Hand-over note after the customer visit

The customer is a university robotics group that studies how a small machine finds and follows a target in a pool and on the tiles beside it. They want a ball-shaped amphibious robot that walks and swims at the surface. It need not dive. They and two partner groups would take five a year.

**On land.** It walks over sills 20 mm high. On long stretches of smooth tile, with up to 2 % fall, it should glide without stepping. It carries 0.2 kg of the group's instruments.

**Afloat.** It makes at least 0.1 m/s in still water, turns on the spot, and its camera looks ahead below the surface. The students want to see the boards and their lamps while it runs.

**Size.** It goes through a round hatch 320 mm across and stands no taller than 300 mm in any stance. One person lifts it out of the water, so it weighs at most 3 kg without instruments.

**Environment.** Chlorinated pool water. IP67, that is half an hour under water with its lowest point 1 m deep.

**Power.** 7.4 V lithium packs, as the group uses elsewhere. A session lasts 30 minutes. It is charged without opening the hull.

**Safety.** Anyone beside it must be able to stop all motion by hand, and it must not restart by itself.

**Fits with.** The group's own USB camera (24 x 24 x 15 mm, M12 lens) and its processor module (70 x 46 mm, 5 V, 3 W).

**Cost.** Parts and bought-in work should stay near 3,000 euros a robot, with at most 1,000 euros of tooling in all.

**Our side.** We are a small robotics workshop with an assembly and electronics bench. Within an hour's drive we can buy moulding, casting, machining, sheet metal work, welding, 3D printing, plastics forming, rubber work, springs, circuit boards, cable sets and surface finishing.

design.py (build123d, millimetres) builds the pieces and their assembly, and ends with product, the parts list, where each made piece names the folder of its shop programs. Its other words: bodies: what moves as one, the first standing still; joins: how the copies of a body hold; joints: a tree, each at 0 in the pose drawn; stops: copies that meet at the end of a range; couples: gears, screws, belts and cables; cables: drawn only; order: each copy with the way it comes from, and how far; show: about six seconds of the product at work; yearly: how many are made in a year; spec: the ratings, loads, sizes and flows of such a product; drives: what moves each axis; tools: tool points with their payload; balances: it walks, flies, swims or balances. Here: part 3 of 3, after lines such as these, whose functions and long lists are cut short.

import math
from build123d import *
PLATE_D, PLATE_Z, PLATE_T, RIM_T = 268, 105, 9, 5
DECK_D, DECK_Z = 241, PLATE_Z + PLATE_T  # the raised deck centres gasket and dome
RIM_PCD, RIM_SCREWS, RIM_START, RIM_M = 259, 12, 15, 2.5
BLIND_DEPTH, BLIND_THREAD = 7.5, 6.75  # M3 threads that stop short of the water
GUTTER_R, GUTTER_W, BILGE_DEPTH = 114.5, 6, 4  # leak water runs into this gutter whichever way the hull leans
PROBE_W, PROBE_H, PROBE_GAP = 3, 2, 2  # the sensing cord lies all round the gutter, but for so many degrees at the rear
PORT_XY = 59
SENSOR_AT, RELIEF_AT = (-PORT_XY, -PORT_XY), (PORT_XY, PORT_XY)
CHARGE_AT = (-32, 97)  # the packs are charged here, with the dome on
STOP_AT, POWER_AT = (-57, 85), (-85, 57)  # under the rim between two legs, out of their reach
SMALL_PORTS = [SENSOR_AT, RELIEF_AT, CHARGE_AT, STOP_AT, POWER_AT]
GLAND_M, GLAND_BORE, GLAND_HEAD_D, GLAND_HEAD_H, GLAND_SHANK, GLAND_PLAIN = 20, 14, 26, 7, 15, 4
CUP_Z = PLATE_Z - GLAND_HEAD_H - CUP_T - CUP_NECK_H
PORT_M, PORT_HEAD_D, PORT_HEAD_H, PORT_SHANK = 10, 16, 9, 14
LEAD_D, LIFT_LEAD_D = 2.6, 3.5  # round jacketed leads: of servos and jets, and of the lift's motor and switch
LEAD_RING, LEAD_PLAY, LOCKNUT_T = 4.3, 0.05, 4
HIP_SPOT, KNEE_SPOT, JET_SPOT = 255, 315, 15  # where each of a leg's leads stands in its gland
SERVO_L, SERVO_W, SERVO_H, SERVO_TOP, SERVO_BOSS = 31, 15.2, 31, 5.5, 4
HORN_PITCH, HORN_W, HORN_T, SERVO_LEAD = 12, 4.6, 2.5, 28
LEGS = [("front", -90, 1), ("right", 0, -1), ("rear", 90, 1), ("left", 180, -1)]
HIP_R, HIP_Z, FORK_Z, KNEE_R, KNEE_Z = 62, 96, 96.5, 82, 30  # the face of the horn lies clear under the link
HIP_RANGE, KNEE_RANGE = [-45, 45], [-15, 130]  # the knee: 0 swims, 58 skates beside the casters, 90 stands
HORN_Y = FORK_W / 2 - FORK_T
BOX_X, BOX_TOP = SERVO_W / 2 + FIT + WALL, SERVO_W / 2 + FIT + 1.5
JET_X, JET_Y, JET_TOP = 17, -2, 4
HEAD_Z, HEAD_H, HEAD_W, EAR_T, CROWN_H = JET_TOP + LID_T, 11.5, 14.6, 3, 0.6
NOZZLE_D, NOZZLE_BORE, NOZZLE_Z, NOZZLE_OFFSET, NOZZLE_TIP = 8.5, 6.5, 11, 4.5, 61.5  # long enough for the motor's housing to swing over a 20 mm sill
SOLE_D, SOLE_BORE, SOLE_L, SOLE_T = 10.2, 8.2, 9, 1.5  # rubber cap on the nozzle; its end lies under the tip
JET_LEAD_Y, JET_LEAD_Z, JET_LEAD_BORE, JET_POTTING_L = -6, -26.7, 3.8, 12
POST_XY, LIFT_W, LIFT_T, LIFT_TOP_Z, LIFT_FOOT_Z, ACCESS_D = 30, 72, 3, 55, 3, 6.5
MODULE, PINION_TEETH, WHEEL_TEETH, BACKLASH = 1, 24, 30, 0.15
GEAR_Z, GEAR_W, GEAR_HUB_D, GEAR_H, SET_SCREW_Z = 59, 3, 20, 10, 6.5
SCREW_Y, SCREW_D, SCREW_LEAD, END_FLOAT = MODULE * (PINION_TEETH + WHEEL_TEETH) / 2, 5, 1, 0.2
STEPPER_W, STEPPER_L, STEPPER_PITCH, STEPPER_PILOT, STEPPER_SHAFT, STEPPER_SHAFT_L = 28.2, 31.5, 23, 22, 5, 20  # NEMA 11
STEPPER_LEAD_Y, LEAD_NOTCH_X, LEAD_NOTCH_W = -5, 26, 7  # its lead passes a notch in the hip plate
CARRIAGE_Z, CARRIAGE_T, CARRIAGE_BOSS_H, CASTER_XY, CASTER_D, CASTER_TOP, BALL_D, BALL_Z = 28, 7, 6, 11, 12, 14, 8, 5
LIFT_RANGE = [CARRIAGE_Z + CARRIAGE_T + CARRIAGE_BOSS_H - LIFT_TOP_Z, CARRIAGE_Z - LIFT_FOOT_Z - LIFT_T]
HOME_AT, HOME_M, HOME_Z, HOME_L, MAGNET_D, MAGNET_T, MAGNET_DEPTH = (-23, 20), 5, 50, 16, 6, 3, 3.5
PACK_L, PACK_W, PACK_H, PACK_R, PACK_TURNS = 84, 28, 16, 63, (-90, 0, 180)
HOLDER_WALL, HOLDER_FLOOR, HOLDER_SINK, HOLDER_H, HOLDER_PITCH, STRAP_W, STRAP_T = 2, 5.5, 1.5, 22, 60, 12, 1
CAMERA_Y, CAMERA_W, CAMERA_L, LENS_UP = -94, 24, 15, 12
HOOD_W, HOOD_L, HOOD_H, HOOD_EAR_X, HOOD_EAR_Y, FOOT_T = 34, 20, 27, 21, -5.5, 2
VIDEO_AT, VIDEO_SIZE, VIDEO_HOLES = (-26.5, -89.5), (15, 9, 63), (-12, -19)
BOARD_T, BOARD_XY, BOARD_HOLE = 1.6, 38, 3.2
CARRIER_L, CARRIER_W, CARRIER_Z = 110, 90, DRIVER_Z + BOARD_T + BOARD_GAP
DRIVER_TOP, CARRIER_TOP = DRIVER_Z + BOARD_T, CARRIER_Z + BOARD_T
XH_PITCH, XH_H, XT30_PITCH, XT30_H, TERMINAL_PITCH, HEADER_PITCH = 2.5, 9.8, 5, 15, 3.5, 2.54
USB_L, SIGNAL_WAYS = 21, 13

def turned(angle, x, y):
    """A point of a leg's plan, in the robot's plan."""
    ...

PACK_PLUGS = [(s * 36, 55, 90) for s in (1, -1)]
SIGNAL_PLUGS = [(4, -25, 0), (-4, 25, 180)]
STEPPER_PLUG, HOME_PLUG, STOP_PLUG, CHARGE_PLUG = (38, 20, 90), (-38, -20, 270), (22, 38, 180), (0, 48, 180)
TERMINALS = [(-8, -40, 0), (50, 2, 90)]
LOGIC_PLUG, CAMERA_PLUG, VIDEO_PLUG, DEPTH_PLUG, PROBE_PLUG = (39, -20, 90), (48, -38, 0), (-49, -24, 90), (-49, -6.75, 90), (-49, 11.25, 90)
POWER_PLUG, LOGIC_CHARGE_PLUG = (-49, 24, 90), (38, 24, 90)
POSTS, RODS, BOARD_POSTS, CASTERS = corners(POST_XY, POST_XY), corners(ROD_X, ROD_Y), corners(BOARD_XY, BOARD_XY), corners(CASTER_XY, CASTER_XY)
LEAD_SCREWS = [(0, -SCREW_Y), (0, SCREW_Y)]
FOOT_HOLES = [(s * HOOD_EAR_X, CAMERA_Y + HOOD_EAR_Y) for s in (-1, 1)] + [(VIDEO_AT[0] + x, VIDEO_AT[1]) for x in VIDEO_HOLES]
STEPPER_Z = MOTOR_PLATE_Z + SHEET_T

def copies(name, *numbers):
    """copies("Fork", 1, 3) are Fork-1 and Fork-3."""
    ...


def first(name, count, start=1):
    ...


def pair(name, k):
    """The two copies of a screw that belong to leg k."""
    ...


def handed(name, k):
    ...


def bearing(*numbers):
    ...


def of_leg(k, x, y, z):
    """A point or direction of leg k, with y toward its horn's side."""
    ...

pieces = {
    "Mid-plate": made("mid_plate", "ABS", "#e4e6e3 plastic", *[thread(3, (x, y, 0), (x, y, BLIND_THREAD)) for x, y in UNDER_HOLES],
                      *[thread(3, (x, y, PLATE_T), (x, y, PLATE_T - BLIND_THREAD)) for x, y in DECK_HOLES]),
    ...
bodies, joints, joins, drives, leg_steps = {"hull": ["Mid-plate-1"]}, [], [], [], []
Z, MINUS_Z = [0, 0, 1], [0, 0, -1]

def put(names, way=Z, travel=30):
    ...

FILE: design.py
for k, (leg, _, hand) in enumerate(LEGS, 1):
    housing, head = handed("Housing", k), handed("Pump head", k)
    out, horn_side, pin_side = of_leg(k, 1, 0, 0), of_leg(k, 0, 1, 0), of_leg(k, 0, -1, 0)
    bodies[f"{leg} fork"] = [f"Fork-{k}", f"Hip link-{k}", f"Hip pin-{k}", f"Hip shim-{k}", *copies("Servo horn", k, k + 4), *copies("Hip bearing inner ring", k, k + 4), f"Bearing outer ring-{k}",
                             *(c for name in ("Hip pin screw", "Hip horn screw", "Knee horn screw", "Fork bolt", "Fork washer", "Fork nut") for c in pair(name, k))]
    bodies[f"{leg} thruster"] = [housing, head, f"Servo-{k + 4}", *(f"{name}-{k}" for name in ("Bearing inner ring", "Knee screw", "Knee nut", "Jet motor", "Motor lid", "Lid O-ring", "Shaft seal")),
                                 *(f"{name}-{k}" for name in ("Jet potting", "Knee lug screw", "Knee lug bolt", "Knee lug washer", "Knee lug nut", "Foot sleeve")), *pair("Pump screw", k)]
    bodies[f"{leg} rotor"] = [f"Rotor-{k}", f"Jet shaft-{k}"]
    joints += [
        {"name": f"{leg} hip", "type": "hinge", "on": "hull", "moves": f"{leg} fork", "at": of_leg(k, HIP_R, 0, HIP_Z), "axis": Z, "range": HIP_RANGE},
        {"name": f"{leg} knee", "type": "hinge", "on": f"{leg} fork", "moves": f"{leg} thruster", "at": of_leg(k, KNEE_R, 0, KNEE_Z), "axis": of_leg(k, 0, hand, 0), "range": KNEE_RANGE},
        {"name": f"{leg} jet", "type": "hinge", "on": f"{leg} thruster", "moves": f"{leg} rotor", "at": of_leg(k, KNEE_R + JET_X, JET_Y, KNEE_Z), "axis": Z}]
    drives += [
        {"joint": f"{leg} hip", "by": [f"Servo-{k}", f"Servo horn-{k}"], "rated": 0.4, "peak": 0.94, "speed": 353},
        {"joint": f"{leg} knee", "by": [f"Servo-{k + 4}", f"Servo horn-{k + 4}"], "rated": 0.4, "peak": 0.94, "speed": 353},
        {"joint": f"{leg} jet", "by": [f"Jet motor-{k}", f"Jet shaft-{k}"], "rated": 0.0015, "peak": 0.007, "speed": 54000}]
    joins += [*([ring, f"Hip housing-{k}", "press"] for ring in copies("Hip bearing outer ring", k, k + 4)), [f"Bearing outer ring-{k}", f"Fork-{k}", "press"], [f"Foot sleeve-{k}", head, "press"],
              [f"Jet potting-{k}", housing, "glue"], [f"Shaft seal-{k}", f"Motor lid-{k}", "press"], [f"Rotor-{k}", f"Jet shaft-{k}", "press"]]
    leg_steps += [  # a leg is built on the bench and goes on by three screws, with the lift in place; its hip servo follows by two
        {"group": f"{leg} lid", "steps": [{"put": [f"Motor lid-{k}"]}, put(f"Shaft seal-{k}"), put(f"Lid O-ring-{k}", MINUS_Z)]},
        {"group": f"{leg} jet", "steps": [{"put": [f"Jet motor-{k}", f"Jet shaft-{k}"]}, put(f"@{leg} lid"), put(f"Rotor-{k}")]},
        {"group": f"{leg} thruster", "steps": [
            {"put": [housing]}, put(f"@{leg} jet", Z, 45), {"put": [f"Jet potting-{k}"], "in_place": "poured"}, put(head), put(pair("Pump screw", k)), put(f"Foot sleeve-{k}", out),
            put(f"Knee nut-{k}", horn_side, 40), put([f"Servo-{k + 4}", f"Servo horn-{k + 4}"], horn_side, 40), put([f"Knee lug screw-{k}", f"Knee lug bolt-{k}"], horn_side),
            *({"put": [f"Knee lug {part}-{k}"], "path": [of_leg(k, 0, -4, 0), [0, 0, 20]]} for part in ("washer", "nut"))]},
        {"group": f"{leg} hip", "steps": [
            {"put": [f"Hip housing-{k}"]}, put([f"Hip bearing outer ring-{k}", f"Hip bearing inner ring-{k}"], MINUS_Z), put([f"Hip bearing outer ring-{k + 4}", f"Hip bearing inner ring-{k + 4}"]),
            put(f"Hip pin-{k}"), put(f"Hip shim-{k}", MINUS_Z)]},
        {"group": f"{leg} leg", "steps": [  # the bearing is pressed into the bare fork, over an anvil between its arms
            {"put": [f"Fork-{k}"]}, put(bearing(k), pin_side), put(f"Hip link-{k}"), put(pair("Fork bolt", k)), put(pair("Fork washer", k), MINUS_Z, 100), put(pair("Fork nut", k), MINUS_Z, 100),
            put(f"@{leg} hip"), put(pair("Hip pin screw", k), MINUS_Z, 100),
            put(f"@{leg} thruster", out, 40), put(pair("Knee horn screw", k), horn_side), put(f"Knee screw-{k}", pin_side)]},
        {"put": [f"@{leg} leg"], "path": [[0, 0, -BLIND_DEPTH - 0.5], of_leg(k, 110, 0, 0)]}, put(first("Hip housing screw", 3, 3 * k - 2), MINUS_Z, 105),
        {"group": f"{leg} hip servo", "steps": [
            {"put": [f"Hip bracket-{k}"]}, put([f"Servo-{k}", f"Servo horn-{k}"], MINUS_Z), put(pair("Hip lug screw", k), MINUS_Z), put(pair("Hip horn screw", k))]},
        {"put": [f"@{leg} hip servo"], "path": [[0, 0, -2], of_leg(k, 5, 0, 0), [0, 0, -3], of_leg(k, 110, 0, 0)]}, put(pair("Bracket screw", k), MINUS_Z, 90)]

bodies["carriage"] = ["Carriage-1", "Magnet-1", *first("Guide bush", 4), *first("Lead nut", 2), *first("Lead nut sleeve", 4), *first("Lead nut screw", 4), *first("Caster", 4), *first("Caster screw", 4)]
bodies["lift pinion"] = ["Pinion-1", "Lift motor shaft-1", "Set screw-3"]
joints += [{"name": "lift", "type": "slide", "on": "hull", "moves": "carriage", "at": [0, 0, CARRIAGE_Z], "axis": MINUS_Z, "range": LIFT_RANGE},
           {"name": "lift pinion", "type": "hinge", "on": "hull", "moves": "lift pinion", "at": [0, 0, GEAR_Z], "axis": Z}]
drives += [{"joint": "lift", "by": ["Lift motor-1", "Lift motor shaft-1"], "rated": 60, "peak": 75, "speed": 4}]  # the screws lock themselves
couples = [{"follows": "lift pinion", "drive": "lift screw 1", "ratio": -WHEEL_TEETH / PINION_TEETH, "between": ["Pinion-1", "Wheel-1"]},
           {"follows": "lift screw 1", "drive": "lift", "ratio": 360 / SCREW_LEAD, "between": ["Lead screw-1", "Lead nut-1"], "unit": True},
           {"follows": "lift screw 2", "drive": "lift pinion", "ratio": -PINION_TEETH / WHEEL_TEETH, "between": ["Wheel-2", "Pinion-1"]}]
for k, (x, y) in enumerate(LEAD_SCREWS, 1):
    bodies[f"lift screw {k}"] = [f"Lead screw-{k}", f"Wheel-{k}", f"Set screw-{k}", *copies("Bearing inner ring", k + 4, k + 6)]
    joints += [{"name": f"lift screw {k}", "type": "hinge", "on": "hull", "moves": f"lift screw {k}", "at": [x, y, LIFT_TOP_Z], "axis": Z}]
    joins += [[f"Bearing outer ring-{k + 4}", "Lift foot-1", "press"], [f"Bearing outer ring-{k + 6}", "Lift top-1", "press"],
              [f"Gland cup-{k}", f"Gland-{k}", "glue"], [f"Potting-{k}", f"Gland-{k}", "glue"]]
for k, (x, y) in enumerate(CASTERS, 1):
    bodies[f"caster ball {k}"] = [f"Caster ball-{k}"]
    joints += [{"name": f"caster {k}", "type": "ball", "on": "carriage", "moves": f"caster ball {k}", "at": [x, y, BALL_Z], "axis": Z, "slack": True}]
bodies["power knob"] = ["Power knob-1"]
joints += [{"name": "power", "type": "hinge", "on": "hull", "moves": "power knob", "at": [*POWER_AT, PLATE_Z], "axis": Z, "range": [-90, 0], "holds_by": ["Power knob-1", "Power switch-1"]}]

ON_DRIVER = [*first("Plug 3-way", 9), *first("Plug 2-way", 6), "Plug 4-way-1", *first("Plug 13-way", 2), *first("Pack plug", 2)]
ON_CARRIER = [*first("Plug 2-way", 2, 7), "Plug 3-way-10", "Plug 4-way-2", "Plug 5-way-1", "USB plug-1", "Pack plug-3", *first("Terminal block", 2), "Processor module-1", "Inertial module-1", "Radio module-1"]
# Only the headers and sockets are soldered; the plugs and modules, drawn as one with them, pull off
joins += [[part, "Driver board-1", "solder"] for part in ON_DRIVER] + [[part, "Carrier board-1", "solder"] for part in ON_CARRIER]
joins += [["Heat sink-1", "Processor module-1", "glue"], ["Magnet-1", "Carriage-1", "glue"], ["Leak probe-1", "Mid-plate-1", "glue"], ["Desiccant-1", "Mid-plate-1", "glue"],
          ["Camera pad-1", "Camera-1", "glue"], ["Magnet-2", "Stop key-1", "glue"], ["Magnet-2", "Stop switch-1", "magnet"], *([bush, "Carriage-1", "press"] for bush in first("Guide bush", 4)),
          *([f"Strap-{k}", f"Pack holder-{k}", "tie"] for k in (1, 2, 3))]  # each strap closes on itself by hook and loop

order = [
    {"put": ["Mid-plate-1"]},
    put(first("Gland O-ring", 2) + first("Port O-ring", len(SMALL_PORTS)), MINUS_Z),
    put([*first("Gland", 2), "Depth sensor-1", "Relief valve-1", "Charge socket-1", "Stop switch-1"], MINUS_Z), put(["Power switch-1", "Power knob-1"], MINUS_Z),
    put(first("Gland nut", 2) + first("Port nut", len(SMALL_PORTS))), put(first("Gland cup", 2), MINUS_Z), put(first("Hip post", 4), MINUS_Z),
    put("Hip plate-1", MINUS_Z, 40), put(first("Lift post", 4), MINUS_Z, 40),
    {"group": "carriage", "steps": [
        {"put": ["Carriage-1"]}, put(first("Guide bush", 2), MINUS_Z), put(first("Guide bush", 2, 3)), put("Magnet-1"),
        *(put([f"Caster-{k}", f"Caster ball-{k}"], MINUS_Z) for k in (1, 2, 3, 4)), put(first("Caster screw", 4), Z, 40),
        *(put([f"Lead screw-{k}", f"Lead nut-{k}"], Z, 50) for k in (1, 2)), put(first("Lead nut sleeve", 4), Z, 50), put(first("Lead nut screw", 4), Z, 50)]},
    {"group": "lift top", "steps": [{"put": ["Lift top-1"]}, put(bearing(7), MINUS_Z), put(bearing(8), MINUS_Z), put("Home switch-1"), put("Home nut-1"), put("Home nut-2", MINUS_Z)]},
    {"group": "lift motor", "steps": [
        {"put": ["Motor plate-1"]}, put(["Lift motor-1", "Lift motor shaft-1"]), put(first("Lift motor screw", 4), MINUS_Z), put("Pinion-1", MINUS_Z), put("Set screw-3", [1, 0, 0], 40)]},
    {"group": "lift", "steps": [
        {"put": ["Lift foot-1"]}, put(bearing(5)), put(bearing(6)), put(first("Guide rod", 4)), put(first("Rod screw", 4), MINUS_Z), put("@carriage", Z, 60), put("@lift top"),
        put(first("Motor post", 4)), put(first("Wheel", 2)), put(first("Set screw", 2), [1, 0, 0], 40), put("@lift motor"), put(first("Motor plate screw", 4), Z, 40)]},
    put("@lift", MINUS_Z, 110), put(first("Lift screw", 4), MINUS_Z, 70),
    *leg_steps,
    put(first("Pack holder", 3)), put(first("Holder screw", 6)), put(first("Battery pack", 3)), {"put": first("Strap", 3), "in_place": "threaded"},
    put("Camera-1"), put("Camera pad-1"), put("Camera hood-1", Z, 40), put("Lens-1", [0, -1, 0]), put(["Video link-1", "Leak probe-1", "Desiccant-1"]),
    put(first("Deck screw", len(FOOT_HOLES)), Z, 70),
    put(first("Driver post", 4)),
    {"group": "driver", "steps": [{"put": ["Driver board-1"]}, put(ON_DRIVER)]}, put("@driver", Z, 60), put(first("Carrier post", 4), Z, 60),
    {"group": "carrier", "steps": [{"put": ["Carrier board-1"]}, put(ON_CARRIER), put("Heat sink-1")]}, put("@carrier"), put(first("Board screw", 4), Z, 40),
    {"put": first("Potting", 2), "in_place": "poured"},  # only after every lead has been threaded, plugged in and tried over its joints' ranges
    put("Gasket-1", Z, 90), put("Dome-1", Z, 90), put(first("Rim washer", RIM_SCREWS)), put(first("Rim screw", RIM_SCREWS)),
    put(first("Rim washer", RIM_SCREWS, RIM_SCREWS + 1), MINUS_Z), put(first("Rim nut", RIM_SCREWS), MINUS_Z),
    {"group": "stop key", "steps": [{"put": ["Stop key-1"]}, put("Magnet-2")]}, put("@stop key", MINUS_Z),
]

# Supply rails
#   VM1 (right pack: front and right legs, lift; 8.1 A stalled) and VM2 (left pack: rear and left legs; 6.8 A), 7.4 V. They are never joined.
#     Each comes through 18 AWG wire, an XT30 plug, a 10 A fuse and a P-channel switch on the driver board, and the processor measures it.
#     Both switches are on only while the red key sits on the stop switch and the processor pulses RUN; a pulled or lost key, or a broken lead, cuts them.
#     A latch on the carrier board, set when a rail falls or stays dead under RUN, blocks the pulses until the power switch has been turned off and on,
#     so putting the key back starts nothing. After a new start command the processor homes the lift first.
#     It also ends the pulses on a leak, and at 6.6 V after a warning at 7 V.
#   Logic, 7.4 V, 1.2 A: the front pack, through an XT30 plug and a 2 A fuse on the carrier board. The rotary power switch closes the
#     divider on the converter's enable pin, which cuts it off by itself at 6.4 V.
#     From it +5V, 2 A (processor module, camera, video link) and +3V3, 0.3 A (inertial module, radio, depth sensor, leak probe).
#   Charging, from a regulated 9.5 V 2 A adaptor: one pole of the charge socket for each pack, and a common return. Behind a 2 A fuse each pack has a charger of its own
#     (BQ24005: 0.5 A, then 8.40 V at the pack, with a timer and a lamp), which also keeps the pole dead. From 4.2 V the pack's own board bleeds the fuller cell.
# Loads
#   Eight servos, 1.2 A stalled, each with its own potentiometer and driver: a 1.5 A resettable fuse and one PWM line behind 1 k, three-core lead to a 3-way plug.
#   Four jet motors: one bridge each of two DRV8411, which limit them to 1 A; two-core lead to a 2-way plug.
#   Lift stepper: both bridges of a third DRV8411, which chops at 0.67 A a phase; four-core lead. Home switch: two-core lead to an input.
#   Twenty-six single wires join the carrier's terminal blocks to the driver board: 8 servo, 8 jet and 4 stepper lines, run, home, 2 rail voltages, 2 grounds.
#   Camera and video link: USB leads, to a mini USB and a 4-way plug, each with an ESD array behind it.
#   Depth sensor, which tells when the robot is afloat: I2C lead to the only 5-way plug.
#   Leak probe: two-core lead to an input, which the first millilitre in the gutter trips. Its plug has a third, empty way, unlike those of the power switch and the charge lead.
#   Stop and power switch: two-core leads. No joint has a brake.
cables = []
RED, BLACK = "#b8303a rubber", "black rubber"
WIRE_COLOURS = [RED, BLACK, "#d9b23c rubber", "#3a2a20 rubber", "#2a56a8 rubber", BLACK, "#c96a2c rubber", BLACK, "#d8d8d2 rubber", "#3a2a20 rubber", "#2f7d4f rubber", BLACK, RED]


def lead(d, finish, *points):
    cables.append({"d": d, "finish": finish, "through": [list(p) for p in points]})


def hull(x, y, z, *way):
    return ("hull", [x, y, z], list(way)) if way else ("hull", [x, y, z])


def through_gland(x, y):
    """Straight up through cup and potting."""
    return [(x, y, CUP_Z - 1, 0, 0, 1), (x, y, PLATE_Z + GLAND_SHANK + 2, 0, 0, 1)]


for k, (leg, _, _) in enumerate(LEGS, 1):
    on = lambda body, x, y, z, *way: (body, of_leg(k, x, y, z), of_leg(k, *way)) if way else (body, of_leg(k, x, y, z))
    thruster = f"{leg} thruster"
    wet = {  # by the lead's place in the gland and that of its plug; each hangs in a loop that its joints' ranges take up
        (HIP_SPOT, 25, "#3a2a20 rubber"): [("hull", HIP_R + SERVO_W / 2, 0, HIP_Z - SERVO_LEAD, 1, 0, 0), ("hull", 77, 7, 68, 0, 1, 0), ("hull", 68, 14.5, 68, -1, 0.1, 0), ("hull", 55, 18, 67), ("hull", 47, 33, 66), ("hull", 55, 51, 74)],
        (KNEE_SPOT, 13, "#6b4a22 rubber"): [(thruster, KNEE_R, HORN_Y - SERVO_LEAD, KNEE_Z + SERVO_W / 2, 0, 0, 1), (thruster, KNEE_R - 1, -8, KNEE_Z + 19, -0.3, 0.1, 1),
                                (f"{leg} fork", 64, -3, 62, -1, 0.3, 0), ("hull", 46, 16, 58, -0.1, 1, -0.4), ("hull", 52, 37, 39), ("hull", 63, 45, 27, 1, 0.7, 0), ("hull", 70, 52, 46), ("hull", 62, 56, 76)],
        (JET_SPOT, 2, BLACK): [(thruster, KNEE_R + JET_X - 4, JET_LEAD_Y, KNEE_Z + JET_LEAD_Z, -1, 0, 0), (thruster, KNEE_R - BOX_X - 1, JET_LEAD_Y, KNEE_Z + JET_LEAD_Z, -1, 0, 0),
                         (thruster, KNEE_R - BOX_X - 9, 12, KNEE_Z + JET_LEAD_Z + 1, -0.5, 1, 0), ("hull", 46, 32, 24, -0.2, 1, 0.6), ("hull", 50, 47, 50), ("hull", 61, 59, 76)]}
    for (spot, plug, finish), way in wet.items():
        x, y = (PORT_XY + v for v in turned(spot, LEAD_RING, 0))
        dry = [(x - 5, y - 9, DRIVER_TOP + 17), (BOARD_XY + 5, plug + 8, DRIVER_TOP + 23), (BOARD_XY, plug, DRIVER_TOP + XH_H, 0, 0, -1)]
        lead(LEAD_D, finish, *(on(*p) for p in way + [("hull", *p) for p in through_gland(x, y) + dry]))

STEPPER_LEAD_Z = STEPPER_Z + STEPPER_L - 5
for s, plug, way in ((1, STEPPER_PLUG, [(STEPPER_W / 2, STEPPER_LEAD_Y, STEPPER_LEAD_Z, 1, 0, 0), (31, -14, STEPPER_LEAD_Z), (44, -30, 95), (44, -40, 76), (51, -51, 66)]),
                     (-1, HOME_PLUG, [(*HOME_AT, HOME_Z + HOME_L, 0, 0, 1), (-32, 22, 78), (-44, 33, 73), (-52, 50, 67)])):
    lead(LIFT_LEAD_D, BLACK, *(hull(*p) for p in way + through_gland(s * PORT_XY, -s * PORT_XY)),
         hull(s * 56, -s * 46, DRIVER_TOP + 20), hull(s * 42, s * 4, DRIVER_TOP + 23), hull(*plug[:2], DRIVER_TOP + XH_H, 0, 0, -1))

PACK_TOP = DECK_Z + HOLDER_FLOOR + PACK_H
for side, finish in ((1, RED), (-1, BLACK)):
    pole = side * XT30_PITCH / 2
    for s, (x, y, _) in zip((1, -1), PACK_PLUGS):
        lead(2.3, finish, hull(s * (PACK_R + pole), -38, PACK_TOP, 0, 0, 1), hull(s * (PACK_R + pole), -26, PACK_TOP + 9, 0, 1, 0),
             hull(s * (PACK_R + pole), 28, PACK_TOP + 9), hull(x + s * 11, y + pole - 2, PACK_TOP + 16, -s, 0.3, 0), hull(x, y + pole, DRIVER_TOP + XT30_H, 0, 0, -1))
    x, y, _ = LOGIC_PLUG
    lead(1.8, finish, hull(38, -PACK_R + pole, PACK_TOP, 0, 0, 1), hull(40, -54 + pole, CARRIER_TOP + 4), hull(x, y + pole - 10, CARRIER_TOP + 23, 0, 1, 0), hull(x, y + pole, CARRIER_TOP + XT30_H, 0, 0, -1))

# Each terminal goes to the pin of the same number. The rear plug has its pin 1 on the right, so its wires cross, each above the one before
for n, finish in enumerate(WIRE_COLOURS):
    terminal, pin, sag, entry = (n - SIGNAL_WAYS // 2) * TERMINAL_PITCH, (n - SIGNAL_WAYS // 2) * XH_PITCH, (0, 3, 1.5, 5)[n % 4], CARRIER_TOP + 3.5
    (ax, ay, _), (bx, by, _) = TERMINALS
    (px, py, _), (qx, qy, _) = SIGNAL_PLUGS
    lead(1.2, finish, hull(ax + terminal, ay - 3, entry, 0, -1, 0), hull(ax + terminal + 2, ay - 13 - sag, entry - 8, 0, 0, -1),
         hull(px + pin - 4, py - 12, DRIVER_TOP + 19 - sag / 2, 0.3, 1, 0), hull(px + pin, py, DRIVER_TOP + XH_H, 0, 0, -1))
    lead(1.2, finish, hull(bx + 3, by + terminal, entry, 1, 0, 0), hull(bx + 14 + 2 * sag, by + terminal, entry - 5, 0, 0, -1), hull(bx - 10, by + 0.8 * terminal, CARRIER_Z - 4, -1, 0, 0),
         hull(qx - pin + 4, qy - 6, DRIVER_TOP + 15 + 0.75 * n), hull(qx - pin, qy, DRIVER_TOP + XH_H, 0, 0, -1))

PLUG_TOP = CARRIER_TOP + XH_H
lead(3.5, BLACK, hull(CAMERA_W / 2, CAMERA_Y + 3, DECK_Z + 16, 1, 0, 0), hull(HOOD_W / 2 + 2, CAMERA_Y + 3, DECK_Z + 16, 1, 0, 0), hull(46, -92, DECK_Z + 8, 1, 0, 0), hull(61, -87, DECK_Z + 22, 0, 0.4, 1),
     hull(55, -76, CARRIER_TOP - 3), hull(CAMERA_PLUG[0], CAMERA_PLUG[1] - USB_L, CARRIER_TOP + 2, 0, 1, 0))
lead(2, BLACK, hull(VIDEO_AT[0] - VIDEO_SIZE[0] / 2, VIDEO_AT[1], DECK_Z + 32, -1, 0, 0), hull(-44, -80, DECK_Z + 40), hull(-47, -55, CARRIER_TOP + 9), hull(-49, -33, PLUG_TOP + 8, 0, 1, 0),
     hull(*VIDEO_PLUG[:2], PLUG_TOP, 0, 0, -1))
lead(1.6, "#c96a2c rubber", hull(*SENSOR_AT, PLATE_Z + PORT_SHANK, 0, 0, 1), hull(-60, -50, DECK_Z + 28), hull(-60, -26, CARRIER_TOP + 8), hull(-53, -14, PLUG_TOP + 7, 0.6, 0.8, 0),
     hull(*DEPTH_PLUG[:2], PLUG_TOP, 0, 0, -1))
lead(1.4, BLACK, hull(*turned(90 + 2 * PROBE_GAP, GUTTER_R, 0), DECK_Z - BILGE_DEPTH + PROBE_H, 0, 0, 1), hull(-14, 102, DECK_Z + 14), hull(-30, 72, DECK_Z + 32), hull(-43, 52, CARRIER_TOP + 6),
     hull(-47, 20, PLUG_TOP + 12, 0, -1, 0), hull(*PROBE_PLUG[:2], PLUG_TOP, 0, 0, -1))
SOCKET_TOP = PLATE_Z + PORT_SHANK
lead(1.6, BLACK, hull(*STOP_AT, SOCKET_TOP, 0, 0, 1), hull(-46, 80, DRIVER_TOP + 11), hull(2, 66, DRIVER_TOP + 17), hull(STOP_PLUG[0] - 3, 46, DRIVER_TOP + 19),
     hull(*STOP_PLUG[:2], DRIVER_TOP + XH_H, 0, 0, -1))
lead(1.6, BLACK, hull(*POWER_AT, SOCKET_TOP, 0, 0, 1), hull(-81, 52, DECK_Z + 26), hull(-64, 40, CARRIER_TOP + 10), hull(-53, 29, PLUG_TOP + 8),
     hull(*POWER_PLUG[:2], PLUG_TOP, 0, 0, -1))
lead(2.6, RED, hull(CHARGE_AT[0] - 1.5, CHARGE_AT[1], SOCKET_TOP, 0, 0, 1), hull(-27, 87, DRIVER_TOP + 12), hull(-8, 58, DRIVER_TOP + 22), hull(*CHARGE_PLUG[:2], DRIVER_TOP + XH_H, 0, 0, -1))
lead(2.2, RED, hull(CHARGE_AT[0] + 1.5, CHARGE_AT[1], SOCKET_TOP, 0, 0, 1), hull(-23, 89, DRIVER_TOP + 13), hull(10, 56, CARRIER_TOP + 8), hull(32, 32, PLUG_TOP + 9),
     hull(*LOGIC_CHARGE_PLUG[:2], PLUG_TOP, 0, 0, -1))

# It stands up, shifts its weight off each side leg in turn and steps toward -y with three feet down. It then lowers itself on to its casters and skates:
# the side legs push, at under 0.5 m/s2 since the casters stand close, and the other two hover 1.4 mm off the floor, where they catch it if it rocks, and don't brake.
# Afloat, it swims ahead and turns on the spot.
NAMES, SIDES, PUSH_KNEE, HOVER_KNEE = [leg for leg, _, _ in LEGS], ["right", "left"], 58.4, 56
knees = lambda angle, legs=NAMES: {f"{leg} knee": angle for leg in legs}
jets = lambda angle: {f"{leg} jet": angle for leg in NAMES}
sway = lambda angle: {"front hip": angle, "rear hip": -angle}
show = [
    {"move": knees(90) | sway(30), "seconds": 0.8},
    {"move": knees(55, ["right"]) | {"right hip": -30}, "seconds": 0.3}, {"move": knees(90, ["right"]), "seconds": 0.2}, {"move": sway(-30), "seconds": 0.3},
    {"move": knees(55, ["left"]) | {"left hip": 30}, "seconds": 0.3}, {"move": knees(90, ["left"]), "seconds": 0.2},
    {"move": sway(0) | {"right hip": 30, "left hip": -30, "front knee": 102, "rear knee": 72}, "seconds": 0.5},
    {"move": knees(90) | {"lift": LIFT_RANGE[1] - 1}, "seconds": 0.9},
    {"move": knees(HOVER_KNEE), "seconds": 0.3},
    {"move": {"right hip": -40, "left hip": 40}, "seconds": 0.3}, {"move": knees(PUSH_KNEE, SIDES), "seconds": 0.1},
    {"move": {"right hip": 40, "left hip": -40}, "seconds": 1.1}, {"move": knees(HOVER_KNEE, SIDES), "seconds": 0.1},
    {"move": {"lift": 0}, "seconds": 0.9},
    {"move": knees(0) | sway(45) | {"right hip": 45, "left hip": -45}, "seconds": 0.5},
    {"move": {"right jet": 1440, "left jet": 1440}, "seconds": 0.5, "steady": True},
    {"move": {f"{leg} hip": 45 for leg in NAMES}, "seconds": 0.3},
    {"move": jets(2880), "seconds": 0.5, "steady": True},
    {"move": sway(0) | {"right hip": 0, "left hip": 0}, "seconds": 0.3},
]

SPAN = 2 * (KNEE_R + NOZZLE_TIP + SOLE_T)
FOOT_AT = of_leg(1, KNEE_R + NOZZLE_TIP, JET_Y - NOZZLE_OFFSET, KNEE_Z + NOZZLE_Z)
STANDING_AT = of_leg(1, KNEE_R + NOZZLE_Z, JET_Y - NOZZLE_OFFSET, KNEE_Z - NOZZLE_TIP - SOLE_T)

product = {
    "name": "Spherical amphibious robot",
    "yearly": 5,
    "pieces": pieces,
    "bodies": bodies,
    "joins": joins,
    "joints": joints,
    "stops": [{"joint": "lift", "at": LIFT_RANGE[0], "between": ["Carriage-1", "Lift top-1"]}, {"joint": "lift", "at": LIFT_RANGE[1], "between": ["Carriage-1", "Lift foot-1"]}],
    "couples": couples,
    "drives": drives,
    "tools": [{"on": "Mid-plate-1", "at": [0, 0, DECK_Z], "payload_kg": 0.2}],
    "balances": True,  # it walks, and swims at the surface with its rim some 40 mm under water; it carries no ballast and doesn't dive
    "cables": cables,
    "order": order,
    "show": show,
    "spec": {"grams": 2260, "size": [SPAN, SPAN, 241], "volts": 7.4, "ip": 67,
             "flows": [{"of": "water", "bar": 0.1, "in": of_leg(k, KNEE_R + JET_X - HEAD_W / 2 + 0.5, JET_Y - NOZZLE_OFFSET, KNEE_Z + NOZZLE_Z),
                        "out": of_leg(k, KNEE_R + NOZZLE_TIP - 1, JET_Y - NOZZLE_OFFSET, KNEE_Z + NOZZLE_Z), "bore": 3} for k in (1, 2)],
             "loads": [{"on": "Pump head A-1", "newtons": 13, "way": of_leg(1, -1, 0, 0), "at": FOOT_AT},  # half the weight on one foot
                       {"on": "Pump head A-1", "newtons": 16, "way": Z, "at": FOOT_AT},  # the knee stalled against the foot
                       {"on": "Pump head A-1", "newtons": 13, "way": of_leg(1, 0, 1, 0), "at": FOOT_AT},  # the hip stalled against it
                       {"on": "Fork-1", "newtons": 13, "way": of_leg(1, 0, 1, 0), "at": STANDING_AT},  # the same on a standing foot, at its full lever
                       {"on": "Carriage-1", "newtons": 27, "way": Z, "at": [0, 0, CARRIAGE_Z]}]},  # weight and payload on the casters
}
